We supply charging equipment to builders of vans, buses and converted vehicles.
We need a CCS Combo 1 charging inlet: the socket in the body panel that takes AC and DC connectors.

1. Volume: 20,000 a year.
2. It mates with SAE J1772 connectors and IEC 62196-3 configuration EE connectors. The AC groove is 35 mm deep. The DC pins are 8 mm, at 27 mm centres, 41.3 mm below the AC axis. Earth meets first, the pilot last.
3. Ratings: 1,000 V and 200 A DC; 250 V and 32 A AC. Between DC poles: 8 mm clearance, 14 mm creepage.
4. Our leads, section and diameter over jacket: DC 70 mm², 13.3 mm, unscreened; AC 6 mm², 5.5 mm; earth 25 mm², 8.9 mm; signals 0.5 mm², 1.7 mm. Pull or twist on them must not reach the contacts.
5. Six M6 bolts hold it, at x = ±36.5 mm and y = +30, -23 and -66.5 mm from the AC axis. We cut the panel opening to suit.
6. Room: 110 x 155 mm on the panel, 50 mm in front when closed, 70 mm behind, leads excluded. Mass: 600 g at most without leads.
7. Outdoors, -30 to +50 °C. Contacts are IP54 when closed. Water leaves by our 12 mm bore hose.
8. During AC charging the DC contacts stay protected from spray. Any cover opens with 5 to 30 N, dry or damp, and stays open unaided.
9. It bears a 100 N push on the connector and a 750 N pull on its latch.
10. The vehicle, on 12 V, can keep the connector latched against 100 N of levering, and can free it without power.
11. It reports each DC contact's temperature, so that we can reduce current before 90 °C. Proximity to earth reads 2.7 kΩ ±10% when unplugged.
12. A finger cannot reach live DC metal. Plastics that hold contacts are UL 94 V-0.
13. Any contact can be replaced with its lead, using hand tools.

The designer's answer:

**What the connectors fix**

1. **Contact heights.** The mating face stands 35 mm above the flange. Above the flange's front, the earth tip stands at 28 mm, the AC tips at 27, the DC pins' bare metal at 24 and the pilots at 17. With the connectors' standard socket depths, earth meets first and the pilot last.

2. **Catch.** The latch drops behind a ramp on the AC shroud. A 750 N pull acts about 2.3 mm above the ramp's root, which is 11.4 mm wide and about 9.5 mm high: 750 × 2.3 / (11.4 × 9.5² / 6) = 10 MPa. Glass-filled polyamide holds about 90 MPa when damp, so it carries that easily.

**Contacts that can be replaced**

3. **Loaded from behind.** Contacts moulded into the housing would need fewer pieces, but one burnt pin would scrap the inlet. Potting has the same fault. So each pin slides in from the rear and is held by a screwed-on piece: a retainer and cap for the five AC contacts, a sleeve for the two DC poles.

4. **Push.** Each pin has a collar that rests on a ledge in the retainer or sleeve. The DC ledge is a ring from about 16.1 to 19 mm across, so 100 N gives 100 / 80 mm² = 1.3 MPa.

5. **DC pins in copper.** An 8 mm pin has 50 mm², so it carries 4 A/mm². Its 30 mm at that diameter loses 0.4 W in copper at 200 A. Brass would lose about 1.5 W, beside a 90 °C limit.

6. **AC, earth and signal pins in brass.** A 3.6 mm AC pin carries 32 / 10.2 = 3.1 A/mm² and its 27 mm lose about 0.2 W, so brass is enough there.

7. **Insulation between DC poles.** The collars are 27 - 19 = 8 mm apart. A 2 mm barrier on the rear gasket stands 5 mm high between them and lengthens the surface path. The shortest path is then in front of the gasket, between the pins' 12.6 mm shoulders: 27 - 12.6 = 14.4 mm.

8. **Fingers.** A polyamide cap is moulded over a barbed stem on each DC pin. Bare metal starts 11 mm below the face, and the gap round the cap is under 7 mm.

**Water in, water out**

9. **Separate drains.** Spray will enter whenever a cover is open. Each contact bore drains through its own hole into a channel roofed by the gasket. The open grooves drain separately. The two meet only in the sump in front of the 12 mm spout, so groove water has no short way to the contacts.

10. **Seals.** An O-ring in each pin's seat is squeezed 20%. The rear gasket is 3 mm thick and is held at 2.4 mm, also 20%, because retainer and sleeve stop on the housing's posts. Ribbed seals close round the leads.

**Two covers, not one**

11. **Why two.** A single lid would leave the DC pins open during every AC charge. The round AC cover swings sideways; the DC cover swings down and has a curved edge that clears an AC connector. A tab on the AC cover laps over the DC cover, so the DC cover shuts first.

12. **Holding.** A hook on the AC cover snaps behind a 2.5 mm steel bar. In PA6 this cover would open at about 4 N when damp, under the 5 N required, because swelling moves the hook off the bar and water softens its arm. A deeper barb would strain the arm more. So the cover is acetal, which takes up little water. Its arm has a stiffness of about 8 N/mm. At the peak of the pull it is bent about 0.75 mm dry and 0.5 mm damp, and the barb's slope multiplies the force by about 2.4 and 2.6: 8 × 0.75 × 2.4 = 14 N dry, 8 × 0.5 × 2.6 = 10 N damp. Open at 98 degrees, the cover is held by a 4 mm ball under a 5 N spring. The DC cover is held shut by two rubber plugs in the pin bores, and hangs on its stop at 103 degrees.

**Locking the latch**

13. **A pin along the hood.** A bolt from the side would put its motor in front of the panel, in the weather. Instead a geared motor behind the panel drives a 5 mm pin 20 mm forward and 6 degrees downward, over the latch. The pin's underside ends about 12.4 mm above the shroud, and the latch must lift about 4.3 mm to get free.

14. **Pin size.** Levering with 100 N acts 23 mm beyond the flange: 100 × 23 / 12.3 mm³ = 187 MPa. A 4 mm pin would see 366 MPa, too much for annealed stainless steel, which yields from about 205 MPa. Even at 5 mm that leaves under a tenth in reserve, so the actuator must be ordered with a hardened pin. A cord at the pin's tail frees it without power.

**Leads and temperature**

15. **Strain relief.** Each DC cable is gripped by a keyed collet under an M22 x 1.5 nut. A cable tie clamps the five AC-side leads against a post on the rear cap.

16. **Sensors.** A Pt1000 in a heat-conducting silicone boot is pressed on each DC collar. The boot overlaps the collar by about 0.4 mm, so it stays in contact.

**Making 20,000 a year**

- Housing, retainer, rear cap, sleeve, gland nuts and lock bracket: injection moulded in PA6-GF30 V0. This asks for draft, cored bosses, side pins for the hinge holes, jaws for the sleeve's threads and an unscrewing core for the nuts.
- AC cover: injection moulded in UV-stabilised acetal, which lets the hook flex. DC cover: PA6. Collets: PA6 V0.
- Cover and lock seals: compression moulded EPDM. Gasket, lead seals and boots: compression moulded silicone. Flash is kept off the sealing ribs.
- Contact pins: cold formed with collar and hollow barrel, then turned or ground, and silvered over nickel. Forming hardens the barrels, so they need annealing before plating to crimp without cracks.
- Hinge pins and catch bar: one part, 2.5 x 33 mm, in 17-4PH steel with rolled clip grooves.
- Bought: lock actuator, sensors, 2.7 kΩ resistor, O-rings, E-clips, 2.9 mm screws, ball and cable tie. The detent spring is coiled from 0.5 mm wire.

**Order of assembly**

1. Mould on the tip caps, fit the O-rings and crimp the leads. The resistor's leads share the earth and proximity barrels.
2. Lay the gasket on the housing, push the pins through it, and put the resistor in its cup.
3. Thread on retainer, wire seals and rear cap; drive three long screws; draw the tie tight.
4. Put booted sensors in the sleeve and screw it down with four screws. Add cable seals, collets and nuts.
5. Fit lock seal, bracket and actuator.
6. Fit spring, ball, covers with their seals, hinge pins, bar and clips.
7. Gauge the faces; test continuity, insulation and lock.

**Check against the brief**

1. Volume: the processes suit 20,000 a year; not costed.
2. Mating: pin sizes, pitch and order are met as drawn, as are the 35 mm groove and the DC pins' place 41.3 mm below the AC axis. The DC bores, boss and groove still have to be gauged: to be tested.
3. Ratings: heating at 200 A DC and 32 A AC, and insulation at 1,000 V and 250 V, are to be tested. Clearance is met: solid insulation blocks the straight 8 mm between the collars, so the way through air is longer. Creepage is met at 14.4 mm, with little reserve.
4. Leads: the seats fit all four jackets. The barrels take conductors up to 11.5 mm (DC), 3.5 mm (AC), 7 mm (earth) and 1.4 mm (signals), and slightly less in the earth and proximity barrels, which also hold a resistor lead. The leads' makers must confirm that theirs fit. Grip against pull and twist is to be tested. A thicker or screened DC cable needs a larger gland.
5. Bolts: the six positions are met, on washers and tightened to 3 Nm at most, because they clamp a plastic flange. That is still about 2,500 N each, or 34 MPa under a 12 mm washer, so the flange will creep and the bolts slacken. Wider holes with steel sleeves are needed and aren't in the model yet.
6. Room: met, 96.5 x 140 mm, 46.5 mm in front and 60 mm behind. Mass: met, about 530 g.
7. IP54 and temperature range: to be tested. The spout fits the hose. The flange has no panel gasket, so the vehicle must seal its own opening.
8. DC contacts during AC charging: covered; clearance to real connectors is to be tested. Opening force: for the AC cover an estimated 14 N dry and 10 N damp, within 5 to 30 N; to be tested in both states. The DC cover's force and both covers' hold when open are to be tested.
9. Push and pull: stresses are low at collars and catch; the whole path through flange and bolts is to be tested.
10. Lock: to be tested, with the hardened pin. It needs a latch nose 8.5 to 12 mm high. The bracket must follow the actuator chosen, as these have no standard sizes.
11. Temperature signal: to be tested. Proximity: met with a 2.7 kΩ resistor within 10%.
12. Finger: to be tested with the standard probe. V-0: met by the grades chosen.
13. Replacement: met, by taking out the six bolts and the rear screws, loosening the gland nuts and cutting the cable tie. The resistor's crimped leads join the earth and proximity contacts, so these two are replaced together.

One more limit: in an earth fault, the standard's 2.8 mm earth pin heats faster than the 25 mm² wire, so the vehicle's fuses must be chosen for the pin.

design.py (build123d, millimetres) builds the pieces and their assembly, and ends with product, the parts list, where each made piece names the folder of its shop programs. Its other words: bodies: what moves as one, the first standing still; joins: how the copies of a body hold; joints: a tree, each at 0 in the pose drawn; holds_by: the pair that keeps a setting, or hand, or load; flexible: thin and springy; stops: copies that meet at the end of a range; followers: pushed along until they touch; springs: their two ends; cables: drawn only; order: each copy with the way it comes from, and how far; show: about six seconds of the product at work; stands: false if it is held, hung or bolted down; mounted: what a wall, door or bench holds; part_of: the larger machine; in_place: wound, tied or threaded where it sits; limbs: a latch, tab or flap that bends as part of its piece; carries: the load of its use; yearly: how many are made in a year; spec: the ratings, loads, sizes and flows of such a product; tools: tool points with their payload; harnesses: wires and cables with their ends, holds and runs, cut to length. Part 1 of 2:

FILE: design.py
"""CCS Combo 1 vehicle charging inlet: 1000 V 200 A DC, 250 V 32 A AC."""
from math import acos, atan2, cos, dist, radians, sin, tan

from build123d import *


# Front pieces: origin on the AC axis in the flange's front face, y up, z toward the connector.
DRAFT, DEEP_DRAFT, WALL, PLAY = 0.5, 0.7, 2, 0.2
FLANGE_W, FLANGE_H, FLANGE_T, FLANGE_R, FLANGE_Y = 96.5, 120, 4, 12, -19
BOLT_HOLE, BOLT_X, BOLT_YS = 7, 36.5, (30, -23, -66.5)  # six M6 bolts of the vehicle, on washers, 3 Nm at most
HOOD_R, HOOD_HALF, HOOD_SLOPE, HOOD_CORNER, LOBE_MARGIN = 49.3, 31, 20, 3.5, 11.7
FACE = 35  # mating face above the flange: depth of the SAE J1772 groove

# AC face to SAE J1772: bores and groove have the standard's size at their floors, the boss at the face
AC_SHROUD, AC_GROOVE, AC_BOSS, KEYWAY, WAIST = 50, 44.5, 33.8, 9.4, 29
POWER_AT, SIGNAL_AT, EARTH_AT = [(-7.85, 6.8), (7.85, 6.8)], [(-10.65, -5.6), (10.65, -5.6)], (0, -10.6)
POWER_BORE, SIGNAL_BORE, EARTH_BORE = 10.75, 7.45, 9.85
POWER_D, SIGNAL_D, EARTH_D = 3.6, 1.5, 2.8
POWER_TIP, SIGNAL_TIP, EARTH_TIP = 27, 17, 28  # earth stands foremost, the pilots last
CATCH_W, CATCH_TOP, CATCH_BACK, CHEEK_TOP, CHEEK_T, PIP_Y = 11.4, 29.5, 22, 31.5, 1.8, 31.3
# The lock pin runs out and down, and ends 8 over the catch: a latch nose 8.5 to 12 high can't lift clear
LOCK_Y, LOCK_D, LOCK_REST, LOCK_STROKE, LOCK_TILT = 42.1, 5, 3, 20, 6

# DC face for IEC 62196-3 configuration EE: pins and pitch are the standard's; bores, boss and groove are not gauged against it
DC_Y, DC_PITCH, DC_D, DC_BORE = -41.3, 27, 8, 19.4
DC_AT = [(-DC_PITCH / 2, DC_Y), (DC_PITCH / 2, DC_Y)]
DC_SHROUD, DC_GROOVE, DC_BOSS = 39, 34.2, 25.2
DC_FLOOR = -6
DC_TIP, TIP_CAP_H, TIP_CAP_SKIRT, TIP_CAP_D = 24, 10.5, 5, 5.8  # bare metal ends 4 behind the earth pin's tip
STEM_D, STEM_NECK, STEM_H, BARB = 3, 3, 8.5, 0.5
SPOUT_Y, SPOUT_D, SPOUT_BORE, SPOUT_L = -62, 12, 9, 26  # takes a 12 mm hose and its clip

# Hinges and covers
HINGE_Z, HINGE_X, HINGE_Y, HINGE_R = 31, 31.5, -70, 3.4
TOWER_W, TOWER_OUT, LUG_GAP, HINGE_D, HINGE_L = 29, 3.8, 19.6, 2.5, 33
CLIP_D, CLIP_T, CLIP_GROOVE, CLIP_GROOVE_W, CLIP_AT = 5, 0.4, 2, 0.5, 14.7  # E-ring JIS B 2805 size 2
AC_OPEN, DC_OPEN = 98, 103
AC_COVER_D, AC_COVER_TOP, DC_COVER_TOP = 50, 40.7, 38.5
TAB_REACH, TAB_W, LOW_TAB_ANGLE, LOW_TAB_L, LOW_TAB_W = 40, 21, -55, 6.5, 11
DC_TAB, GUSSET_Y, ARM_T = [(20, -24), (30.5, -33.5), (29, -18.5)], 5, 3.8
COVER_GAP, SEAL_GAP, DC_SEAL_W = 4, 6.6, 24.2  # the DC cover and its seal keep clear of the AC cover
AC_SEAL_D, SEAL_DEPTH, SEAL_RIB = 38.4, 5, 0.4
STUD_D, STUD_HEAD = 4, 6  # the seals button through their covers
AC_STUDS, DC_STUDS = [(13, 0), (-6.5, 11.3), (-6.5, -11.3)], [(x, y + side * 6) for x, y in DC_AT for side in (-1, 1)]
AC_SEAL_T = 2.9
HOOK_X, HOOK_Z, HOOK_W, HOOK_T, HOOK_BARB, HOOK_WINDOW = HINGE_X + HINGE_D / 2 + 0.05, HINGE_Z - 1.5, 9, 1.1, 1.3, 2
HOOK_SLOPE = 30  # the barb reaches the bar's middle, so that it still catches when damp has swollen the cover
BALL_D, DETENT_DEPTH = 4, 0.6  # a sprung ball in the boss under its knuckle holds the AC cover open
BALL_Z = HINGE_Z - HINGE_R + DETENT_DEPTH - BALL_D / 2
SPRING_D, SPRING_WIRE, SPRING_COILS, SPRING_FREE, SPRING_L = 3.8, 0.5, 28, 34, 24.8  # 5 N as fitted

# Rear pieces: z runs rearward from the back of the gasket
DECK = DC_FLOOR - FLANGE_T  # the housing's face under the gasket
GASKET_T, GASKET_GAP, GASKET_HUG, LAND, PLATE_T, BASE_T = 3, 2.4, 0.6, 2.5, 3, 4.5
DC_SHOULDER = GASKET_GAP + DC_TIP - DECK  # from the pin's collar
# Contact tails: floor passed, O-ring bore and cord, shoulder in the gasket, collar, crimp barrel, bore for the conductor, lead, seat of its seal
DC_TAIL = dict(floor=FLANGE_T, ring=9, cord=1.5, shoulder=12.6, collar=19, collar_t=5, barrel=15, length=24, bore=11.5, depth=18, lead=13.3, seat=17.5, seat_l=9)
AC_TAIL = dict(floor=-DECK, ring=4, cord=1, shoulder=7, collar=9, collar_t=2, barrel=5.4, length=13, bore=3.5, depth=9, lead=5.5, seat=8, seat_l=6)
EARTH_TAIL = dict(floor=-DECK, ring=3, cord=1, shoulder=6, collar=12.6, collar_t=2, barrel=9, length=15, bore=7, depth=12, lead=8.9, seat=11.4, seat_l=6)
SIGNAL_TAIL = dict(floor=-DECK, ring=2, cord=1, shoulder=4.6, collar=5.6, collar_t=2, barrel=2.6, length=13, bore=1.4, depth=4, lead=1.7, seat=4.2, seat_l=6)
AC_CONTACTS = [(POWER_AT, AC_TAIL), ([EARTH_AT], EARTH_TAIL), (SIGNAL_AT, SIGNAL_TAIL)]
AC_BORES = [(POWER_AT, POWER_BORE), ([EARTH_AT], EARTH_BORE), (SIGNAL_AT, SIGNAL_BORE)]
SQUEEZE, LEAD_IN, BREAK, DRILL_POINT = 0.2, 0.4, 0.2, 140
# Each bore drains by a hole (x, y, slant) into a closed channel under the gasket, which meets the grooves' drain only in the sump
DRAIN_W, DRAIN_H, DRAINS = 2, 3, [(7.85, 0.8, 0), (8.45, -9.4, -30), (0, -15.5, 0), (DC_PITCH / 2, DC_Y - 10, 0)]
AC_CHANNEL = [POWER_AT[1], SIGNAL_AT[1], (10.2, -9.6), (7.6, -12.4), (7.6, -19), (1.5, -21)]
CHANNEL_W, CHANNEL_DEPTH, SUMP_Y, SUMP_W, SUMP_L = 3, 2, -60.5, 10, 13
BOSS_CORES = [(0, 0, 7, 32), (0, 11.9, 3.8, 32), (-13.8, 0.4, 3.4, 20), (13.8, 0.4, 3.4, 20)]  # x, y, diameter, height
SCREW_D, SCREW_PILOT, SCREW_HOLE, SCREW_BOSS, SHORT_SCREW, LONG_SCREW = 2.9, 2.4, 3.3, 6.6, 13, 32
SPIGOT, EAR_D = 2, 10  # each post enters the piece that it carries
REAR_D, RETAINER_L, CAP_T = 47, 24, 2.5
CAP_SCREWS = [(0, 18.7), (-13, -13.4), (13, -13.4)]
SADDLE_H, TIE_Z, TIE_W, TIE_T, TIE_BITE = 10, 3.5, 4.8, 1.2, 0.7
SADDLE_CORES = [(0, -1, 16, 5.6), (0, 3, 5.6, 7.6), (-6.6, -5, 3.2, 6), (6.6, -5, 3.2, 6)]  # x, y, width, height
SLEEVE_EAR, BARRIER_H, BARRIER_L = (9, 21.5), 5, 22
SLEEVE_L, GLAND_D, GLAND_PITCH, GLAND_L = 37, 22, 1.5, 9
THREAD_Z = SLEEVE_L - GLAND_L - GLAND_PITCH
NUT_D, NUT_FLATS, NUT_HEX_Z, NUT_TOP = 25.6, 19, 8.5, 14.5  # from the sleeve's end
COLLET_D, COLLET_L, COLLET_CONE, COLLET_FINGERS, COLLET_BITE, FINGER_T, KEY_W, KEY_H = 19.6, 10, 20, 6, 0.5, 1.3, 3, 1
SENSOR_D, SENSOR_L, SENSOR_X, SENSOR_Z, SENSOR_EXIT = 3, 10, 11.7, 1.2, 12.6
BOOT_W, BOOT_L, BOOT_RIB_Z, BOOT_POCKET = 5.2, 14.3, 8, 14.5
PROXIMITY_AT, RESISTOR_AT, RESISTOR_D, RESISTOR_L, CUP_D = SIGNAL_AT[0], (-4.6, -2.2), 3, 8, 5
BRACKET_Z, BRACKET_SCREWS = 10, [(-19, 34), (19, 34)]  # from the flange's back
PAD_W, PAD_L, PAD_DEPTH, LOCK_NOSE, LOCK_SPIGOT, LOCK_SCREWS = 15, 18.6, 7, 18, 8, [(-16.5, 1), (16.5, 1)]  # about the lock pin's axis
LOCK_W, LOCK_H, LOCK_L, LOCK_BODY_Y = 26, 22, 38, -6.5
LOCK_EYE = LOCK_L - 5
SLEEVE_SCREWS = [(sx * (DC_PITCH / 2 + SLEEVE_EAR[0]), DC_Y + sy * SLEEVE_EAR[1]) for sx in (-1, 1) for sy in (-1, 1)]
POSTS = [(CAP_SCREWS + SLEEVE_SCREWS, DECK - GASKET_GAP - SPIGOT), (BRACKET_SCREWS, -FLANGE_T - BRACKET_Z)]
LEAD_END, UNIT_LEAD = 100, 60  # the leads go on into the vehicle

AXIS_HEIGHT = 88.2
PLUG_FORCE, FINGER_FORCE, LATCH_PULL = 100, 30, 750
CUT = Mode.SUBTRACT
ON_BASE = (Align.CENTER, Align.CENTER, Align.MIN)
TURNED = Rot(0, 180, 0)
POLE_PLACES = [Location((x, y), 0 if x > 0 else 180) for x, y in DC_AT]  # x points outward
LOCK_PLACE = Pos(0, LOCK_Y, -FLANGE_T - LOCK_REST) * Rot(-LOCK_TILT, 0, 0) * Pos(0, 0, LOCK_NOSE)  # the actuator's face, from the flange's back


def level(z):
    return Plane.XY.offset(z)


def rod(d, start, end, taper=DRAFT, mode=Mode.ADD):
    """A round boss or cored hole: d across at z = start, narrowing toward z = end."""
    radii = [d / 2, d / 2 - abs(end - start) * tan(radians(taper))]
    with Locations((0, 0, (start + end) / 2)):
        Cone(*(radii if end > start else radii[::-1]), abs(end - start), mode=mode)


def turned(*points):
    """A solid of revolution about z from (radius, z) points."""
    with BuildPart() as piece:
        with BuildSketch(Plane.XZ):
            Polygon(*points, align=None)
        revolve(axis=Axis.Z)
    return piece.part


def mirrored(half):
    """A closed outline from its right half."""
    return [(-x, y) for x, y in half] + half[::-1]


def seat_bore(tail):
    return tail["ring"] + 2 * tail["cord"] * (1 - SQUEEZE)


def stop_height(opening):
    """Height of the tower wall on which a cover's arm rests at that opening."""
    return HINGE_Z - (HINGE_R - TOWER_OUT * cos(radians(opening))) / sin(radians(opening))


def hood_outline(grow, foot):
    with BuildSketch() as outline:
        Circle(HOOD_R + grow)
        half, top = HOOD_HALF + grow / cos(radians(HOOD_SLOPE)), HOOD_R + grow + 1
        low, high = (half - y * tan(radians(HOOD_SLOPE)) for y in (foot, top))
        Polygon((-low, foot), (low, foot), (high, top), (-high, top), align=None, mode=Mode.INTERSECT)
        fillet(outline.vertices().group_by(Axis.Y)[-1], HOOD_CORNER + grow)
    return outline.sketch


def tower(reach, opening):
    """Walls and two lugs for a pin along y at x = 0; the walls run toward -x into a shroud."""
    top = stop_height(opening)
    with BuildPart() as piece:
        with BuildSketch(level(top)):
            with Locations((TOWER_OUT, 0)):
                Rectangle(reach + TOWER_OUT, TOWER_W, align=(Align.MAX, Align.CENTER))
        extrude(amount=-top, taper=-DRAFT)
        with BuildSketch(level(top)):
            with Locations((TOWER_OUT - WALL, 0)):
                Rectangle(2 * reach, TOWER_W - 2 * WALL, align=(Align.MAX, Align.CENTER))
        extrude(amount=-top, taper=DRAFT, mode=CUT)
        with BuildPart() as lug:
            with BuildSketch(Plane.XZ.offset(LUG_GAP / 2)):
                with BuildLine():
                    Polyline((-HINGE_R, HINGE_Z), (-TOWER_OUT, 0), (TOWER_OUT, 0), (HINGE_R, HINGE_Z))
                    ThreePointArc((HINGE_R, HINGE_Z), (0, HINGE_Z + HINGE_R), (-HINGE_R, HINGE_Z))
                make_face()
            extrude(amount=(TOWER_W - LUG_GAP) / 2)
            draft(lug.faces().filter_by(Axis.Y), level(top), DRAFT)
            mirror(about=Plane.XZ)
        rod(2 * HINGE_R, top, 0, -DRAFT)  # hollow boss under the pin
        rod(4.6, top, 0, mode=CUT)
        with Locations((0, 0, HINGE_Z)):
            Cylinder(HINGE_D / 2 + PLAY / 2, HINGE_L, rotation=(90, 0, 0), mode=CUT)
    return piece.part


def latch_catch():
    """The ramp that the connector's latch drops behind, between two cheeks."""
    foot = AC_GROOVE / 2
    with BuildPart() as piece:
        with BuildSketch(Plane.YZ.offset(CATCH_W / 2)) as cheek:
            Polygon((foot, 0), (CHEEK_TOP + 0.4, 0), (CHEEK_TOP, FACE - 10), (foot + 1.5, FACE - 0.5), (foot, FACE - 0.5), align=None)
            fillet(cheek.vertices().sort_by(Axis.X)[-2], 5)
        extrude(amount=CHEEK_T)
        draft(piece.faces().filter_by(Axis.X), level(CATCH_BACK), DRAFT)
        mirror(about=Plane.YZ)
        with BuildSketch(Plane.YZ):
            Polygon((foot, CATCH_BACK), (CATCH_TOP, CATCH_BACK), (CATCH_TOP - 0.1, FACE - 9.5), (foot + 1.5, FACE - 1.5), (foot, FACE - 1.5), align=None)
        extrude(amount=CATCH_W / 2 + 0.5, both=True)
    return piece.part


def dc_oval(width, mode=Mode.ADD):
    with Locations((0, DC_Y)):
        SlotCenterToCenter(DC_PITCH, width, mode=mode)


def sump_outline(grow=0, mode=Mode.ADD):
    with Locations((0, SUMP_Y)):
        SlotOverall(SUMP_L + 2 * grow, SUMP_W + 2 * grow, rotation=90, mode=mode)


def ac_deck():
    """Rim, channel wall, screw lands and a tube for each AC contact, all ending under the gasket"""
    back = -FLANGE_T
    with BuildPart() as deck:
        rod(REAR_D, DECK, back, -DRAFT)
        rod(REAR_D - 2 * LAND, DECK, back, mode=CUT)
        with BuildSketch(level(DECK)):
            Polygon(*mirrored([*AC_CHANNEL[:2], CAP_SCREWS[2], *AC_CHANNEL[-2:]]), align=None)
            offset(amount=WALL, kind=Kind.INTERSECTION)
        extrude(amount=back - DECK, taper=-DRAFT)
        with Locations(*CAP_SCREWS):
            rod(EAR_D - 0.8, DECK, back, -DRAFT)
        with BuildSketch(level(DECK)):
            Polygon(*mirrored(AC_CHANNEL), align=None)
        extrude(amount=back - DECK, taper=DRAFT, mode=CUT)
        for places, bore in AC_BORES:
            with Locations(*places):
                rod(bore, DECK, back, -DRAFT)
    return deck.part


def rear_coring():
    """The housing's hollows that open to the back: catch window, drains, boss cores, pin seats and screw holes"""
    back = -FLANGE_T
    with BuildPart() as cores:
        with BuildSketch(level(CATCH_BACK)):
            with Locations((0, CATCH_TOP)):
                Rectangle(CATCH_W, 8, align=(Align.CENTER, Align.MAX))
        extrude(amount=back - CATCH_BACK, taper=-DRAFT)
        rod(AC_SHROUD, CATCH_BACK + 1, back, mode=CUT)
        for x, y, slant in DRAINS:
            with BuildSketch(level(DECK)):
                with Locations(Location((x, y), slant), Location((-x, y), -slant)):
                    Rectangle(DRAIN_W, DRAIN_W)
            extrude(amount=DRAIN_H + (FLANGE_T if y < DC_Y else -DECK), taper=DRAFT)
        with BuildSketch(level(DECK)):  # the channel passes round the DC seats and enters the sump well above its floor
            dc_oval(DC_SHROUD - 2 * LAND)
            Circle(REAR_D / 2 + LAND, mode=CUT)
            with Locations(*DC_AT):
                Circle(DC_BORE / 2, mode=CUT)
            sump_outline(LAND, CUT)
            with Locations((0, -REAR_D / 2)):
                Rectangle(CHANNEL_W, 3 * LAND)
            with Locations((0, DC_Y - DC_SHROUD / 2 + LAND)):
                Rectangle(2 * SUMP_W, DRAIN_W, align=(Align.CENTER, Align.MIN))
            sump_outline()
        extrude(amount=CHANNEL_DEPTH)
        with BuildSketch(level(DECK)):  # the grooves drain through the floor at their lowest point
            sump_outline(-1)
            dc_oval(DC_GROOVE - 0.8, Mode.INTERSECT)
        extrude(amount=FLANGE_T)
        for x, y, diameter, height in BOSS_CORES:
            with Locations((x, y)):
                rod(diameter, back, height)
        for places, top in POSTS:
            with Locations(*places):
                rod(SCREW_PILOT, top, top + 11.5)
        for places, tail in [*AC_CONTACTS, (DC_AT, DC_TAIL)]:
            with Locations(*[(x, y, DECK) for x, y in places]):
                Cylinder(seat_bore(tail) / 2, tail["floor"], align=ON_BASE)
                Cone((seat_bore(tail) + LEAD_IN) / 2, seat_bore(tail) / 2, LEAD_IN, align=ON_BASE)
        with Locations((0, LOCK_Y + LOCK_REST * tan(radians(LOCK_TILT)))):  # the front edge of this hole backs the lock pin
            rod(LOCK_D + 2 * PLAY, 0, back, -LOCK_TILT - 1)
    return cores.part


def make_housing():
    back, hood_top = -FLANGE_T, stop_height(AC_OPEN)
    with BuildPart() as housing:
        # Flange with its lobe
        with BuildSketch(level(back)):
            with Locations((0, FLANGE_Y)):
                RectangleRounded(FLANGE_W, FLANGE_H, FLANGE_R)
            add(hood_outline(LOBE_MARGIN, 0))
        extrude(amount=FLANGE_T)
        draft(housing.faces().filter_by(Axis.Z, reverse=True), level(back), 1)
        fillet(housing.edges().group_by(Axis.Z)[-1], 0.6)
        # Hood over the connector's latch
        with BuildSketch(level(hood_top)):
            add(hood_outline(0, TOWER_W / 2 - 0.5))
            Rectangle(AC_SHROUD, 3 * HOOD_R, mode=Mode.INTERSECT)
        extrude(amount=-hood_top, taper=-1.5)
        with BuildSketch(level(FACE)):
            dc_oval(DC_SHROUD)
        extrude(amount=-FACE, taper=-1)
        roots = housing.faces().filter_by(Axis.Z).filter_by_position(Axis.Z, -0.1, 0.1)[0].inner_wires().edges()
        fillet([e for e in roots if e.center().Y > TOWER_W / 2 or e.center().Y < 0], 1.8)
        with BuildSketch(level(hood_top)):
            add(hood_outline(-WALL, 0))
            Rectangle(AC_SHROUD - 2 * WALL, 3 * HOOD_R, mode=Mode.INTERSECT)
        extrude(amount=-hood_top, taper=DRAFT, mode=CUT)
        with Locations((0, PIP_Y)):
            rod(2.4, 0, 2.5, 10)  # pip on the hood's floor
        # Hinge towers, AC shroud and catch
        with PolarLocations(HINGE_X, 2):
            add(tower(HINGE_X - AC_BOSS / 2, AC_OPEN))
        with Locations(Location((0, HINGE_Y), -90)):
            add(tower(DC_Y - DC_GROOVE / 2 - HINGE_Y - 0.5, DC_OPEN))
        rod(AC_SHROUD, FACE, 0, -DEEP_DRAFT)
        with BuildSketch(level(FACE)):  # waist between the shrouds
            with Locations((0, DC_Y / 2)):
                Rectangle(WAIST, 6)
        extrude(amount=-FACE, taper=-3)
        add(latch_catch())
        # Grooves, keyway and contact bosses
        rod(AC_GROOVE, 0, FACE, -1.3, CUT)
        with BuildSketch(level(DECK)):
            dc_oval(DC_SHROUD)  # pedestal for the cable sleeves and the spout
        extrude(amount=-DC_FLOOR, taper=-1)
        with BuildSketch(level(DECK)):
            sump_outline(LAND)
        extrude(amount=-DC_FLOOR, taper=-1)
        with Locations((0, SUMP_Y - 3)):
            rod(6, DECK, back, 1, CUT)
        with BuildSketch(level(FACE)):
            dc_oval(DC_GROOVE)
        extrude(amount=DC_FLOOR - FACE, taper=DEEP_DRAFT, mode=CUT)
        with BuildSketch(level(FACE)):
            with Locations((0, -AC_GROOVE / 2)):
                Rectangle(KEYWAY, 8)
        extrude(amount=-FACE, taper=DRAFT, mode=CUT)
        rod(AC_BOSS, FACE, 0, -DEEP_DRAFT)
        with BuildSketch(level(FACE)):
            dc_oval(DC_BOSS)
        extrude(amount=DC_FLOOR - FACE, taper=-DEEP_DRAFT)
        with BuildSketch(level(FACE)) as pockets:
            with Locations((0, DC_Y)):
                Rectangle(DC_PITCH - 6, DC_BOSS - 3)
                Rectangle(DC_PITCH, 3.6, mode=CUT)
            with Locations(*DC_AT):
                Circle(DC_BOSS / 2 - 0.4, mode=CUT)
            fillet(pockets.vertices(), 1.2)
        extrude(amount=DC_FLOOR - FACE, taper=DEEP_DRAFT, mode=CUT)
        with Locations(*DC_AT):
            rod(DC_BORE, FACE, DC_FLOOR, mode=CUT)
        for places, bore in AC_BORES:
            with Locations(*places):
                rod(bore, 0, FACE, -DRAFT, CUT)
        rims = housing.faces().filter_by(Axis.Z).group_by(Axis.Z)[-1].sort_by(Axis.Y)
        fillet(rims[:-1].edges(), 0.3)  # shrouds and DC boss
        # Seats and screw posts at the back
        add(ac_deck())
        for places, top in POSTS:
            with Locations(*places):
                rod(SCREW_BOSS, top, back, -DRAFT)
        with BuildSketch(level(DECK + 1)):  # ribs tie the sleeve's posts to the pedestal
            with Locations(*[(0.94 * x, DC_Y + 0.85 * (y - DC_Y)) for x, y in SLEEVE_SCREWS]):
                Rectangle(PLATE_T, 4)
        extrude(amount=back - DECK - 1, taper=-DRAFT)
        add(rear_coring(), mode=CUT)
        # Bolt holes
        with Locations(*[(x, y) for x in (-BOLT_X, BOLT_X) for y in BOLT_YS]):
            rod(BOLT_HOLE, back, 0, -1, CUT)
    return housing.part


def hinge_arm(reach, top):
    """Knuckle along y at x = 0, with a cranked, gusseted arm toward +x."""
    half, under = LUG_GAP / 2 - PLAY, top - WALL
    leg = HINGE_R + (under - HINGE_Z) * tan(radians(DRAFT))
    with BuildPart() as arm:
        with BuildSketch(Plane.XZ):
            Polygon((-HINGE_R, HINGE_Z), (HINGE_R, HINGE_Z), (leg, under), (-leg, under), align=None)
            with Locations((0, HINGE_Z)):
                Circle(HINGE_R)
        extrude(amount=half, both=True)
        with BuildSketch(Plane.XZ.offset(GUSSET_Y), Plane.XZ.offset(-GUSSET_Y)):
            Polygon((HINGE_R - 0.5, HINGE_Z - 0.5), (reach - 3, FACE + PLAY), (reach, FACE + PLAY), (reach, under), (HINGE_R - 0.5, under), align=None)
        extrude(amount=WALL / 2, both=True)
        draft(arm.faces().filter_by(Axis.Y), level(under), -DRAFT)
        with BuildSketch(level(under)):  # the strap runs on over the outside of the lid
            with Locations((-leg, 0)):
                Rectangle(leg + reach + 6, 2 * half, align=(Align.MIN, Align.CENTER))
        extrude(amount=ARM_T, taper=2)
        fillet(arm.edges().group_by(Axis.Z)[-1], 1)
        with BuildSketch(level(under + ARM_T)):  # cored from outside
            RectangleRounded(3, 2 * half - 4, 1)
        extrude(amount=HINGE_Z + 3 - under - ARM_T, taper=1, mode=CUT)
        with Locations((0, 0, HINGE_Z)):
            Cylinder(HINGE_D / 2 + PLAY / 2, HINGE_L, rotation=(90, 0, 0), mode=CUT)
    return arm.part


def hook_window():
    """Its round ends lie clear of the hook's root."""
    with BuildSketch(level(AC_COVER_TOP - WALL)) as window:
        with Locations((HOOK_X - HOOK_WINDOW / 2, 0)):
            SlotCenterToCenter(HOOK_W + 1, HOOK_WINDOW, rotation=90)
    return window.sketch


def detent_groove():
    """The place on the AC cover's knuckle that faces the ball when the cover is open."""
    return Pos(-HINGE_X, 0, HINGE_Z) * Rot(0, AC_OPEN, 0) * Pos(0, 0, BALL_Z - HINGE_Z)


def seal_stud(start, end):
    """A neck through the cover and a head that is pulled through and spreads over it"""
    return turned((0, start), (STUD_D / 2, start), (STUD_D / 2, end), (STUD_HEAD / 2, end), (STUD_HEAD / 2, end + 0.4), (STUD_D / 2 - 0.3, end + 1.4), (0, end + 1.4))


def make_ac_cover():
    under, barb, tip = AC_COVER_TOP - WALL, HOOK_X - HOOK_BARB, HOOK_Z - 2
    with BuildPart() as cover:
        rod(AC_COVER_D, under, FACE, 1)
        rod(AC_COVER_D - 3.6, FACE, under, 1, CUT)
        rod(AC_SEAL_D + 3.6, under, FACE, 1)
        with BuildSketch(level(under)):
            Rectangle(AC_COVER_D - WALL, WALL)
        extrude(amount=FACE - under, taper=1)
        rod(AC_SEAL_D + PLAY, FACE, FACE + AC_SEAL_T, 1, CUT)
        with BuildSketch(level(under)):
            Circle(AC_COVER_D / 2)
            RectangleRounded(TAB_REACH, TAB_W, 4, align=(Align.MIN, Align.CENTER))  # thumb tab
            with PolarLocations(AC_COVER_D / 2, 1, LOW_TAB_ANGLE):
                RectangleRounded(2 * LOW_TAB_L, LOW_TAB_W, 2.5)  # lies over the shut DC cover
        extrude(amount=WALL)
        fillet(cover.edges().group_by(Axis.Z)[-1], 0.8)
        with Locations((-HINGE_X, 0)):
            add(hinge_arm(HINGE_X - AC_COVER_D / 2 + 3, AC_COVER_TOP))
        with Locations(detent_groove()):
            Cylinder(BALL_D / 2, HINGE_L, rotation=(90, 0, 0), mode=CUT)
        with Locations(*AC_STUDS):
            rod(STUD_D, AC_COVER_TOP, FACE, -DRAFT, CUT)
        # Hook: a long ramp rides over the catch bar, a steeper one lets go under a finger's pull; the tapered arm is strained 1.4%
        with BuildSketch(Plane.XZ):
            with BuildLine():
                Polyline((HOOK_X + HOOK_T + 1, under), (HOOK_X, under), (HOOK_X, HOOK_Z + HOOK_BARB * tan(radians(HOOK_SLOPE))), (barb, HOOK_Z), (barb, HOOK_Z - 0.3),
                         (HOOK_X, tip), (HOOK_X + HOOK_T - 0.3, tip), (HOOK_X + HOOK_T, under - 1))
                RadiusArc((HOOK_X + HOOK_T, under - 1), (HOOK_X + HOOK_T + 1, under), 1)
            make_face()
        extrude(amount=HOOK_W / 2, both=True)
        draft([f for f in cover.faces().filter_by(Axis.Y) if f.center().X > HINGE_X and f.center().Z < under], level(under), -DRAFT)
        extrude(hook_window(), WALL, mode=CUT)  # window over the barb
    return cover.part


def make_ac_cover_seal():
    """A cup over the AC boss: its floor lies on the face, its inner rib grips the boss."""
    inner, outer, lip = AC_BOSS / 2 + PLAY, AC_SEAL_D / 2, -SEAL_DEPTH
    with BuildPart() as seal:
        add(turned((0, 0), (inner, 0), (inner, lip + 3), (AC_BOSS / 2 - SEAL_RIB, lip + 2.2), (AC_BOSS / 2 - SEAL_RIB, lip + 1.6), (inner + 0.6, lip),
                   (outer - 0.2, lip), (outer + 0.7, lip + 1), (outer + 0.7, lip + 1.6), (outer, lip + 2.4), (outer, AC_SEAL_T), (0, AC_SEAL_T)))
        with Locations(*AC_STUDS):
            add(seal_stud(AC_SEAL_T, AC_COVER_TOP - FACE))
    return seal.part


def dc_cover_outline(width, margin):
    """An oval, cut back so that it keeps a margin from the AC cover."""
    with BuildSketch() as outline:
        dc_oval(width)
        Circle(AC_COVER_D / 2 + margin, mode=CUT)
    return outline.sketch


def make_dc_cover():
    under = DC_COVER_TOP - WALL
    with BuildPart() as cover:
        with BuildSketch(level(under)) as lid:
            Polygon(*DC_TAB, align=None)  # thumb tab
            fillet(lid.vertices().sort_by(Axis.Y)[-1], 3.5)
            add(dc_cover_outline(DC_SHROUD, COVER_GAP))
        extrude(amount=WALL)
        fillet(cover.edges().group_by(Axis.Z)[-1], 0.6)
        with BuildSketch(level(under)):
            add(dc_cover_outline(DC_SHROUD, COVER_GAP))
        extrude(amount=FACE - under, taper=1)
        with BuildSketch(level(FACE)):  # channel with three ribs, and the seal's recess
            dc_oval(DC_SHROUD - 3)
            Circle(AC_COVER_D / 2 + SEAL_GAP, mode=CUT)
            with Locations((0, DC_Y)):
                SlotCenterToCenter(DC_PITCH, DC_BOSS + 3, mode=CUT)
                Rectangle(FLANGE_W, WALL, mode=CUT)
                Rectangle(WALL, FLANGE_W, mode=CUT)
            add(dc_cover_outline(DC_SEAL_W, SEAL_GAP))
        extrude(amount=under - FACE, mode=CUT)
        with Locations(*DC_STUDS):
            rod(STUD_D, under, DC_COVER_TOP, -DRAFT, CUT)
        with Locations(Location((0, HINGE_Y), 90)):
            add(hinge_arm(DC_Y - DC_SHROUD / 2 - HINGE_Y + 0.8, DC_COVER_TOP))
    return cover.part


def make_dc_cover_seal():
    """Two hollow plugs on one base; their ribs seal in the DC bores and hold the cover shut."""
    bore, lip = DC_BORE / 2, -SEAL_DEPTH
    plug = turned((bore - 2.2, 0), (bore - 2.1, lip), (bore - 1.1, lip), (bore + SEAL_RIB, lip + 1.8), (bore + SEAL_RIB, lip + 2.4), (bore - PLAY, lip + 3), (bore - PLAY, 0))
    with BuildPart() as seal:
        with BuildSketch():
            add(dc_cover_outline(DC_SEAL_W - PLAY, SEAL_GAP + PLAY / 2))
        extrude(amount=DC_COVER_TOP - WALL - FACE)
        with Locations(*DC_AT):
            add(plug)
        with Locations(*DC_STUDS):
            add(seal_stud(DC_COVER_TOP - WALL - FACE, DC_COVER_TOP - FACE))
    return seal.part


def hinge_pin_profile():
    r, end, groove = HINGE_D / 2, HINGE_L / 2, CLIP_AT + CLIP_GROOVE_W
    half = [(r, CLIP_AT), (CLIP_GROOVE / 2, CLIP_AT), (CLIP_GROOVE / 2, groove), (r, groove), (r, end - 0.2), (r - 0.2, end), (0, end)]
    return [(x, -z) for x, z in half[::-1]] + half


def make_hinge_pin():
    return turned(*hinge_pin_profile())


def make_e_clip():
    with BuildPart() as clip:
        with BuildSketch():
            Circle(CLIP_D / 2)
            Circle(CLIP_GROOVE / 2, mode=CUT)
            Rectangle(CLIP_D, 1.7, align=(Align.MIN, Align.CENTER), mode=CUT)
        extrude(amount=CLIP_T)
    return clip.part


def make_detent_spring():
    with BuildPart() as spring:
        Cylinder(SPRING_D / 2, SPRING_L, align=ON_BASE)
        Hole(SPRING_D / 2 - SPRING_WIRE)
    return spring.part


def make_detent_ball():
    with BuildPart() as ball:
        Sphere(BALL_D / 2)
    return ball.part


def seat_diameter(tail):
    return seat_bore(tail) - PLAY


def ring_groove(tail):
    return [GASKET_GAP + FLANGE_T / 2 + side * 0.7 * tail["cord"] for side in (-1, 1)]


def funnel(tail):
    """The chamfer that leads the strands into a barrel."""
    return round((tail["barrel"] - tail["bore"]) / 6, 1)


def barrel_profile(tail):
    """Round, as it is before it is crimped on its lead"""
    barrel, bore, collar, end = tail["barrel"] / 2, tail["bore"] / 2, tail["collar"] / 2, -tail["length"]
    floor = end + tail["depth"]
    return [(0, floor + bore / tan(radians(DRILL_POINT / 2))), (bore, floor), (bore, end + funnel(tail)), (bore + funnel(tail), end),
            (barrel - BREAK, end), (barrel, end + BREAK), (barrel, -tail["collar_t"]), (collar, -tail["collar_t"])]


def seat_profile(tail):
    """The gasket presses the collar back on its ledge, so that nothing floats; the shoulder meets the housing when a connector is pulled."""
    shoulder, seat, stop, root = tail["shoulder"] / 2, seat_diameter(tail) / 2, GASKET_GAP - PLAY / 2, GASKET_GAP + tail["floor"]
    return [(tail["collar"] / 2, 0), (shoulder, 0), (shoulder, stop - BREAK), (shoulder - BREAK, stop), (seat, stop), (seat, root - LEAD_IN), (seat - LEAD_IN / 2, root)]


def contact(tail, nose):
    """A contact pin: origin on the collar's front face, seat and nose toward +z, crimp barrel toward -z."""
    seat, groove, (low, high) = seat_diameter(tail) / 2, tail["ring"] / 2, ring_groove(tail)
    with BuildPart() as pin:
        add(turned(*barrel_profile(tail), *seat_profile(tail), *nose))
        add(turned((groove, low), (seat, low), (seat, high), (groove, high)), mode=CUT)
    return pin.part


def pin_nose(d, tip):
    root = GASKET_GAP - DECK
    return [(d / 2, root), (d / 2, root + tip - d / 3), (d / 3, root + tip), (0, root + tip)]


def barbed_stem(z):
    r = STEM_D / 2
    return [(r, z), (r, z + STEM_NECK), (r + BARB, z + STEM_NECK), (r + BARB, z + STEM_H - 1), (r, z + STEM_H), (0, z + STEM_H)]


def make_dc_pin():
    r = DC_D / 2
    return contact(DC_TAIL, [(r, GASKET_GAP + FLANGE_T), (r, DC_SHOULDER - BREAK), (r - BREAK, DC_SHOULDER), *barbed_stem(DC_SHOULDER)])


def make_ac_pin():
    return contact(AC_TAIL, pin_nose(POWER_D, POWER_TIP))


def make_earth_pin():
    return contact(EARTH_TAIL, pin_nose(EARTH_D, EARTH_TIP))


def make_signal_pin():
    return contact(SIGNAL_TAIL, pin_nose(SIGNAL_D, SIGNAL_TIP))


def make_tip_cap():
    """Keeps a finger off a DC pin; moulded over its barbed stem, so that it can't come off in a connector."""
    skirt, nose = DC_D / 2 - BREAK, TIP_CAP_D / 2
    return turned((skirt, 0), (skirt, TIP_CAP_SKIRT - BREAK), (skirt - BREAK, TIP_CAP_SKIRT), (nose + 0.3, TIP_CAP_SKIRT + 0.2),
                  (nose + 0.2, TIP_CAP_H - 0.3), (nose, TIP_CAP_H), (0, TIP_CAP_H), *barbed_stem(0)[::-1])


def make_o_ring(tail):
    with BuildPart() as ring:
        Torus((tail["ring"] + tail["cord"]) / 2, tail["cord"] / 2)
    return ring.part


def make_rear_gasket():
    """Roofs the drain channel, hugs each pin and lies under its collar; a barrier parts the DC poles and a cup holds the resistor"""
    top = (GASKET_T - GASKET_GAP) / 2
    with BuildPart() as gasket:
        with BuildSketch(level(top)):
            Circle(REAR_D / 2)
            dc_oval(DC_SHROUD)
            sump_outline(LAND)
            for places, tail in [*AC_CONTACTS, (DC_AT, DC_TAIL)]:
                with Locations(*places):
                    Circle((tail["shoulder"] - GASKET_HUG) / 2, mode=CUT)
            with Locations(*CAP_SCREWS):
                Circle(SCREW_BOSS / 2, mode=CUT)
            with Locations((0, SPOUT_Y)):
                Circle(SUMP_W / 2, mode=CUT)
        extrude(amount=-GASKET_T)
        with BuildSketch(level(top)):
            with Locations((0, DC_Y)):
                Rectangle(WALL, BARRIER_L)
            with Locations(RESISTOR_AT):
                Circle(CUP_D / 2)
                Circle((RESISTOR_D - PLAY) / 2, mode=CUT)
        extrude(amount=BARRIER_H - top)
    return gasket.part


def contact_room(tail, depth, top):
    """Cuts a pocket with a ledge for the collar, room for the crimped barrel, and a seat with a lead-in for the lead's seal."""
    seat = top - tail["seat_l"]
    rod(tail["collar"] + 0.3, tail["collar_t"], 0, -DRAFT, CUT)
    rod(1.025 * tail["barrel"] + 0.35, depth, 0, -DRAFT, CUT)
    rod(tail["seat"], seat, top, -DRAFT, CUT)
    rod(tail["seat"] + 2 * LEAD_IN, top, top - 1, 22, CUT)


def post_socket():
    rod(SCREW_BOSS + PLAY, SPIGOT, 0, -DRAFT, CUT)
    rod(SCREW_HOLE, BASE_T, SPIGOT, -DRAFT, CUT)


def resistor_pocket(grow):
    """The room for the proximity resistor's slack leads."""
    with BuildSketch() as pocket:
        Polygon(EARTH_AT, RESISTOR_AT, PROXIMITY_AT, align=None)
        offset(amount=grow)
    return pocket.sketch


def make_ac_retainer():
    """Stands behind the five collars; each barrel lies in its own tube, which ends in a seat for a wire seal"""
    seat = RETAINER_L - AC_TAIL["seat_l"]
    with BuildPart() as retainer:
        rod(REAR_D, BASE_T, 0)
        extrude(resistor_pocket(2.6), seat + 0.5, taper=DRAFT)
        for at in SIGNAL_AT:  # webs tie the pilots' tubes to the earth's
            with BuildSketch():
                SlotCenterPoint((Vector(at) + Vector(EARTH_AT)) / 2, at, 3.6)
            extrude(amount=RETAINER_L - 1, taper=DRAFT)
        with Locations(RESISTOR_AT):
            rod(CUP_D + 3.6, seat + 0.5, 0, -DRAFT)
        for places, tail in AC_CONTACTS:
            with Locations(*places):
                rod(tail["seat"] + 2.6, RETAINER_L, 0, -DRAFT)
                contact_room(tail, seat, RETAINER_L)
        extrude(resistor_pocket(1), seat - 1, taper=DRAFT, mode=CUT)
        with Locations(RESISTOR_AT):
            rod(CUP_D + 0.6, 0, seat - 1, mode=CUT)
        with Locations(*CAP_SCREWS):
            post_socket()
    return retainer.part


def make_resistor():
    """In a sleeve, with both leads at one end"""
    with BuildPart() as resistor:
        Cylinder(RESISTOR_D / 2, RESISTOR_L, align=ON_BASE)
    return resistor.part


def lead_seal(tail):
    """A sleeve stretched over a lead; its seat squeezes two ribs into the room beside them"""
    gap, bore, length = (tail["seat"] - tail["lead"]) / 2, (tail["lead"] - PLAY) / 2, tail["seat_l"] - 2 * PLAY
    body, rib = bore + 2 * gap / 3, bore + gap / (1 - SQUEEZE)
    ribs = [p for z in (0.3 * length, 0.7 * length) for p in ((body, z - 0.8), (rib, z - 0.25), (rib, z + 0.25), (body, z + 0.8))]
    return turned((bore, 0), (body, 0), *ribs, (body, length), (bore, length))


def make_wire_seal():
    return lead_seal(AC_TAIL)


def make_earth_seal():
    return lead_seal(EARTH_TAIL)


def make_signal_seal():
    return lead_seal(SIGNAL_TAIL)


def make_cable_seal():
    return lead_seal(DC_TAIL)


def tie_outline(grow=0):
    """The line of a cable tie that is drawn tight into the jackets of the five AC leads."""
    leads = [(at, max(tail["lead"] / 2 - TIE_BITE, tail["lead"] / 4) + grow) for places, tail in AC_CONTACTS for at in places]
    leads.sort(key=lambda lead: atan2(lead[0][1], lead[0][0]))
    corners = []
    for (a, r), (b, s) in zip(leads, leads[1:] + leads[:1]):
        out = atan2(b[1] - a[1], b[0] - a[0]) - acos((r - s) / dist(a, b))
        corners += [(x + radius * cos(out), y + radius * sin(out)) for (x, y), radius in ((a, r), (b, s))]
    with BuildSketch() as outline:
        Polygon(*corners, align=None)
        for at, radius in leads:
            with Locations(at):
                Circle(radius)
    return outline.sketch


def saddle_core():
    with BuildPart() as core:
        for x, y, width, height in SADDLE_CORES:
            with BuildSketch(level(RETAINER_L)):
                with Locations((x, y)):
                    RectangleRounded(width, height, 1.5)
            extrude(amount=SADDLE_H, taper=1)
    return core.part


def make_ac_rear_cap():
    """Presses the retainer on the gasket and shuts the wire seals in; a tie clamps the five leads in the saddles of its hollow post"""
    top = RETAINER_L + CAP_T
    with BuildPart() as cap:
        rod(REAR_D, BASE_T, top)
        fillet(cap.edges().group_by(Axis.Z)[-1], 1.2)
        rod(REAR_D - 2 * WALL, BASE_T, RETAINER_L, mode=CUT)
        with Locations(*CAP_SCREWS):
            rod(SCREW_BOSS, BASE_T, RETAINER_L, -DRAFT)
            rod(SCREW_HOLE, top, BASE_T, -DRAFT, CUT)
        with BuildSketch(level(top)):
            add(tie_outline())
        with BuildSketch(level(top + SADDLE_H)):
            add(tie_outline(-0.1))
        loft(ruled=True)
        add(saddle_core(), mode=CUT)
        for places, tail in AC_CONTACTS:
            with Locations(*places):
                rod(tail["lead"] + PLAY, RETAINER_L, top + SADDLE_H, -DRAFT, CUT)
    return cap.part


def make_cable_tie():
    with BuildPart() as tie:
        with BuildSketch():
            add(tie_outline(TIE_T))
            with Locations((6, tie_outline().bounding_box().max.Y)):
                Rectangle(6, 4.5, align=(Align.CENTER, Align.MIN))  # ratchet head
            add(tie_outline(), mode=CUT)
        extrude(amount=TIE_W)
    return tie.part


def sensor_block(grow, length, slim=0):
    with BuildPart() as block:
        with BuildSketch():
            Rectangle(BOOT_W + 2 * grow, BOOT_W + 2 * grow - slim)
        extrude(amount=length, taper=DRAFT)
        fillet(block.edges().group_by(Axis.Z)[1], 0.5 + grow)
    return block.part


def make_dc_sleeve():
    """One base with the drain spout and a tube for each pole, which backs its collar, covers its barrel and ends as an M22 x 1.5 gland"""
    seat = SLEEVE_L - DC_TAIL["seat_l"]
    with BuildPart() as sleeve:
        with BuildSketch():
            dc_oval(DC_SHROUD)
            sump_outline(LAND)
            for x, y in SLEEVE_SCREWS:
                SlotCenterPoint((0.9 * x, DC_Y + 0.75 * (y - DC_Y)), (x, y), EAR_D)
            Circle(REAR_D / 2 + PLAY, mode=CUT)
        extrude(amount=BASE_T)
        draft(sleeve.faces().filter_by(Axis.Z, reverse=True), level(BASE_T), -1)
        with BuildSketch(level(BASE_T)):  # web between the tubes, and a hood over the gasket's barrier
            with Locations((0, DC_Y)):
                Rectangle(DC_PITCH - GLAND_D + 1, PLATE_T)
        extrude(amount=THREAD_Z - BASE_T - 1, taper=DRAFT)
        for grow, mode in ((WALL, Mode.ADD), (PLAY, CUT)):
            with BuildSketch():
                with Locations((0, DC_Y)):
                    Rectangle(WALL + 2 * grow, BARRIER_L + 2 * grow)
            extrude(amount=BARRIER_H + grow, taper=DRAFT, mode=mode)
        with Locations((0, SPOUT_Y)):
            rod(SPOUT_D, SPOUT_L, BASE_T, -DRAFT)
            rod(SPOUT_BORE, SPOUT_L, 0, -DRAFT, CUT)
        with Locations(*POLE_PLACES):
            rod(GLAND_D + 0.4, THREAD_Z, BASE_T, -DRAFT)
            Cylinder(GLAND_D / 2, SLEEVE_L, align=ON_BASE)
        for grow, mode in ((1.6, Mode.ADD), (0, CUT)):  # each sensor's pocket is open toward its pin's collar
            with Locations(*[pole * Pos(SENSOR_X, 0) for pole in POLE_PLACES]):
                add(sensor_block(grow, BOOT_POCKET + grow), mode=mode)
        with Locations(*POLE_PLACES):
            contact_room(DC_TAIL, seat - WALL, SLEEVE_L)
            rod(DC_TAIL["lead"] + 1.2, seat - WALL, seat, -DRAFT, CUT)
            with Locations((SENSOR_EXIT, 0)):
                rod(2.4, BOOT_POCKET, BOOT_POCKET + WALL, -DRAFT, CUT)
            with Locations((0, 0, SLEEVE_L)):  # notches for the collet's keys
                Box(KEY_W + PLAY, GLAND_D + 1, 2 * (KEY_H + PLAY), mode=CUT)
        with Locations(*SLEEVE_SCREWS):
            post_socket()
    return sleeve.part


def gland_cone(z):
    """A point of the cone on which the nut closes the collet; z from the sleeve's end."""
    return DC_TAIL["lead"] / 2 + 0.9 + (COLLET_L - z) * tan(radians(COLLET_CONE)), z


def collet_bore():
    bore, claw = DC_TAIL["lead"] / 2 + 0.45, DC_TAIL["lead"] / 2 - COLLET_BITE
    return [(bore, 0), (bore - 0.1, COLLET_L - 3.3), (claw, COLLET_L - 1.8), (claw, COLLET_L - 0.3), (claw + 0.3, COLLET_L)]


def make_gland_collet():
    """Its ring is keyed to the sleeve and shuts the seal in; the nut wedges its six claws into the cable's jacket"""
    root = collet_bore()[0][0] + FINGER_T
    with BuildPart() as collet:
        with BuildSketch():
            Circle(COLLET_D / 2)
            Circle(DC_TAIL["seat"] / 2 - 0.4, mode=CUT)
            Rectangle(KEY_W, GLAND_D, mode=Mode.INTERSECT)
        extrude(amount=-KEY_H)
        add(turned((COLLET_D / 2, 0), (COLLET_D / 2, WALL), (root, WALL), gland_cone(COLLET_L - 2), gland_cone(COLLET_L), *collet_bore()[::-1]))
        with BuildSketch(level(WALL)):
            with PolarLocations(root, COLLET_FINGERS):
                Rectangle(5, 1.5)
        extrude(amount=COLLET_L, taper=-1, mode=CUT)
    return collet.part


def make_gland_nut():
    """Tightened on the collet with a slotted 19 mm socket, one turn short of the sleeve's end; the squeezed jacket keeps it tight"""
    mouth, hole = GLAND_PITCH - GLAND_L, gland_cone(COLLET_L + 1)
    with BuildPart() as nut:
        add(turned((0, mouth), (NUT_D / 2, mouth), (NUT_D / 2 - 0.1, GLAND_PITCH + WALL), (0.59 * NUT_FLATS, NUT_HEX_Z), (0, NUT_HEX_Z)))
        with BuildSketch(level(NUT_HEX_Z)):
            RegularPolygon(NUT_FLATS / 2, 6, major_radius=False, rotation=30)
        extrude(amount=NUT_TOP - NUT_HEX_Z, taper=DRAFT)
        add(turned((0, mouth), (GLAND_D / 2, mouth), (GLAND_D / 2, GLAND_PITCH), (COLLET_D / 2 + 0.35, GLAND_PITCH), gland_cone(3), hole,
                   (hole[0] + 0.1, NUT_TOP - 0.6), (hole[0] + 0.7, NUT_TOP), (0, NUT_TOP)), mode=CUT)
    return nut.part


def make_sensor():
    with BuildPart() as sensor:
        Cylinder(SENSOR_D / 2, SENSOR_L, align=ON_BASE)
    return sensor.part


def make_sensor_boot():
    """Heat-conducting silicone, closed at its tip: it insulates the sensor, seals its pocket and is pressed on the DC pin's collar"""
    with BuildPart() as boot:
        add(sensor_block(0, BOOT_L, 0.6))  # its flanks have room to bulge
        chamfer(boot.edges().group_by(Axis.Z)[0] + boot.edges().group_by(Axis.Z)[-1], LEAD_IN)
        with Locations((0, 0, BOOT_RIB_Z)):
            add(sensor_block(PLAY, 1.2))  # sealing rib
        with Locations((0, 0, SENSOR_Z)):
            Cylinder(SENSOR_D / 2 - 0.05, BOOT_L, align=ON_BASE, mode=CUT)
    return boot.part


def make_lock_seal():
    """A bung for the window under the catch, and a beaded ring whose lip wipes the lock pin; z from the flange's back"""
    r, bead, middle = LOCK_D / 2, (GASKET_T - GASKET_GAP) / 2, GASKET_GAP / 2
    y = LOCK_Y + (LOCK_REST + FLANGE_T + middle) * tan(radians(LOCK_TILT))
    half = [(r - 0.3, middle - 0.3), (r + 0.8, 0), (r + 1.3, -bead), (r + 2.3, -bead), (r + 2.8, 0)]
    with BuildPart() as seal:
        with BuildSketch():
            with Locations((0, CATCH_TOP + 0.55)):
                Rectangle(CATCH_W + 1.1, 8, align=(Align.CENTER, Align.MAX))
        extrude(amount=-PLATE_T, taper=6)
        rod(AC_SHROUD - 1.1, 0, -PLATE_T, -6, CUT)
        with BuildSketch():
            with Locations((0, y + 6)):
                RectangleRounded(PAD_W, 30, 4, align=(Align.CENTER, Align.MAX))
            Circle(REAR_D / 2 + 0.3, mode=CUT)
            with Locations((0, y)):
                Circle(r + 2.8, mode=CUT)
        extrude(amount=GASKET_GAP)
        with Locations((0, y)):
            add(turned(*half, *[(x, GASKET_GAP - z) for x, z in half[::-1]]))
    return seal.part


def make_lock_bracket():
    """A plate square to the lock pin, located on two posts of the housing; its hollow pad presses the lock seal and guides the pin"""
    flange = LOCK_PLACE.inverse()
    ears, slant = [flange * Pos(x, y, BRACKET_Z) for x, y in BRACKET_SCREWS], LOCK_TILT + 1
    with BuildPart() as bracket:
        with BuildSketch(level(-PLATE_T)):
            with Locations((0, 6)):
                RectangleRounded(PAD_W, PAD_L + 6, 4, align=(Align.CENTER, Align.MAX))
        extrude(amount=-BRACKET_Z, taper=DRAFT)
        split(bisect_by=Plane(flange).offset(GASKET_GAP))
        with BuildSketch():
            Polygon(*mirrored([LOCK_SCREWS[1], (ears[1].position.X, ears[1].position.Y), (3, 5.8 - PAD_L)]), align=None)
            offset(amount=6)
        extrude(amount=-PLATE_T)
        with BuildSketch():
            with Locations((0, WALL - PAD_L)):
                RectangleRounded(PAD_W - 2 * WALL, PAD_L - WALL - 5.5, 1.5, align=(Align.CENTER, Align.MIN))
        extrude(amount=-PAD_DEPTH, taper=DRAFT, mode=CUT)
        with Locations(*LOCK_SCREWS):
            rod(SCREW_BOSS, -BRACKET_Z, -PLATE_T, -DRAFT)
            rod(SCREW_PILOT, 0, -BRACKET_Z, mode=CUT)
        with Locations(*ears):
            rod(EAR_D + 0.5, 0, -SPIGOT, slant)
            rod(EAR_D - 1.5, 0, PLATE_T, slant)
            rod(SCREW_BOSS + PLAY / 2, 0, -SPIGOT, -slant, CUT)
            rod(SCREW_HOLE, PLATE_T, 0, -slant, CUT)
        rod(LOCK_D + PLAY, -BRACKET_Z, 0, -DRAFT, CUT)
        rod(LOCK_SPIGOT + PLAY / 2, -SPIGOT, 0, -DRAFT, CUT)
    return bracket.part


def make_lock_actuator():
    with BuildPart() as actuator:
        with BuildSketch():
            with Locations((0, LOCK_BODY_Y)):
                RectangleRounded(LOCK_W, LOCK_H, 2)
        extrude(amount=LOCK_L)
        with BuildSketch():
            with Locations((0, LOCK_SCREWS[0][1])):
                SlotCenterToCenter(dist(*LOCK_SCREWS), 8)
        extrude(amount=PLATE_T)
        Cylinder(LOCK_SPIGOT / 2, 2 * (SPIGOT - PLAY))
        with Locations(*LOCK_SCREWS):
            Hole(SCREW_HOLE / 2)
        Hole(LOCK_D / 2 + 0.05)
    return actuator.part

def make_lock_pin():
    """The actuator's plunger, withdrawn; a cord in the eye at its tail draws it back without power"""
    with BuildPart() as pin:
        with Locations((0, 0, -LOCK_NOSE)):
            Cylinder(LOCK_D / 2, LOCK_NOSE + LOCK_EYE + 3, align=ON_BASE)
        chamfer(pin.edges().filter_by(GeomType.CIRCLE), 0.3)
        with Locations((0, 0, LOCK_EYE)):
            Cylinder(1, LOCK_D, rotation=(0, 90, 0), mode=CUT)
    return pin.part


def make_screw(length):
    return turned((0, -length), (0.3, -length), (SCREW_D / 2, 2.3 - length), (SCREW_D / 2, 0), (2.75, 0), (2.75, 1.4), (1.8, 2.4), (0, 2.4))


FRONT = Pos(0, 0, AXIS_HEIGHT) * Rot(90, 0, 0)
BACK = FRONT * Pos(0, 0, -FLANGE_T) * TURNED
SEATS = FRONT * Pos(0, 0, DECK - GASKET_GAP) * TURNED
POLES = [SEATS * pole for pole in POLE_PLACES]
POWER, EARTH, SIGNAL = [SEATS * Pos(*at) for at in POWER_AT], SEATS * Pos(*EARTH_AT), [SEATS * Pos(*at) for at in SIGNAL_AT]
RESISTOR = SEATS * Pos(*RESISTOR_AT, (GASKET_T - GASKET_GAP) / 2)
LOCK = BACK * LOCK_PLACE
AC_COVER = FRONT * Pos(-HINGE_X, 0, HINGE_Z) * Rot(0, -AC_OPEN, 0) * Pos(HINGE_X, 0, -HINGE_Z)
DC_COVER = FRONT * Pos(0, HINGE_Y, HINGE_Z) * Rot(DC_OPEN, 0, 0) * Pos(0, -HINGE_Y, -HINGE_Z)
HINGES = [FRONT * Pos(-HINGE_X, 0, HINGE_Z) * Rot(-90, 0, 0), FRONT * Pos(0, HINGE_Y, HINGE_Z) * Rot(0, 90, 0), FRONT * Pos(HINGE_X, 0, HINGE_Z) * Rot(-90, 0, 180)]

if __name__ == "__main__":
    hinge_pin, e_clip, short_screw = make_hinge_pin(), make_e_clip(), make_screw(SHORT_SCREW)
    in_seat = Pos(0, 0, -GASKET_GAP - FLANGE_T / 2)  # rubber is drawn at its free size
    assembly = Compound(children=[
        FRONT * make_housing(),  # Housing-1
        AC_COVER * make_ac_cover(),  # AC cover-1
        AC_COVER * Pos(0, 0, FACE) * make_ac_cover_seal(),  # AC cover seal-1
        DC_COVER * make_dc_cover(),  # DC cover-1
        DC_COVER * Pos(0, 0, FACE) * make_dc_cover_seal(),  # DC cover seal-1
        *[at * hinge_pin for at in HINGES[:2]],  # Hinge pin
        HINGES[2] * hinge_pin,  # Catch bar-1
        *[at * Pos(0, 0, z) * e_clip for at in HINGES for z in (CLIP_AT, -CLIP_AT - CLIP_T)],  # E-clip
        FRONT * Pos(-HINGE_X, 0) * make_detent_spring(),  # Detent spring-1
        FRONT * Pos(-HINGE_X, 0, BALL_Z) * make_detent_ball(),  # Detent ball-1
        *[at * TURNED * make_dc_pin() for at in POLES],  # DC pin
        *[FRONT * Pos(-x, y, DC_TIP) * make_tip_cap() for x, y in DC_AT],  # Tip cap
        *[at * TURNED * make_ac_pin() for at in POWER],  # AC pin
        EARTH * TURNED * make_earth_pin(),  # Earth pin-1
        *[at * TURNED * make_signal_pin() for at in SIGNAL],  # Signal pin
        *[at * in_seat * make_o_ring(DC_TAIL) for at in POLES],  # DC O-ring
        *[at * in_seat * make_o_ring(AC_TAIL) for at in POWER],  # AC O-ring
        EARTH * in_seat * make_o_ring(EARTH_TAIL),  # Earth O-ring-1
        *[at * in_seat * make_o_ring(SIGNAL_TAIL) for at in SIGNAL],  # Signal O-ring
        RESISTOR * make_resistor(),  # Proximity resistor-1
        SEATS * make_rear_gasket(),  # Rear gasket-1
        SEATS * make_ac_retainer(),  # AC retainer-1
        *[at * Pos(0, 0, RETAINER_L - AC_TAIL["seat_l"]) * make_wire_seal() for at in POWER],  # Wire seal
        EARTH * Pos(0, 0, RETAINER_L - EARTH_TAIL["seat_l"]) * make_earth_seal(),  # Earth seal-1
        *[at * Pos(0, 0, RETAINER_L - SIGNAL_TAIL["seat_l"]) * make_signal_seal() for at in SIGNAL],  # Signal seal
        SEATS * make_ac_rear_cap(),  # AC rear cap-1
        *[SEATS * Pos(x, y, RETAINER_L + CAP_T) * make_screw(LONG_SCREW) for x, y in CAP_SCREWS],  # Long screw
        SEATS * Pos(0, 0, RETAINER_L + CAP_T + TIE_Z) * make_cable_tie(),  # Cable tie-1
        SEATS * make_dc_sleeve(),  # DC sleeve-1
        *[at * Pos(SENSOR_X, 0) * make_sensor_boot() for at in POLES],  # Sensor boot
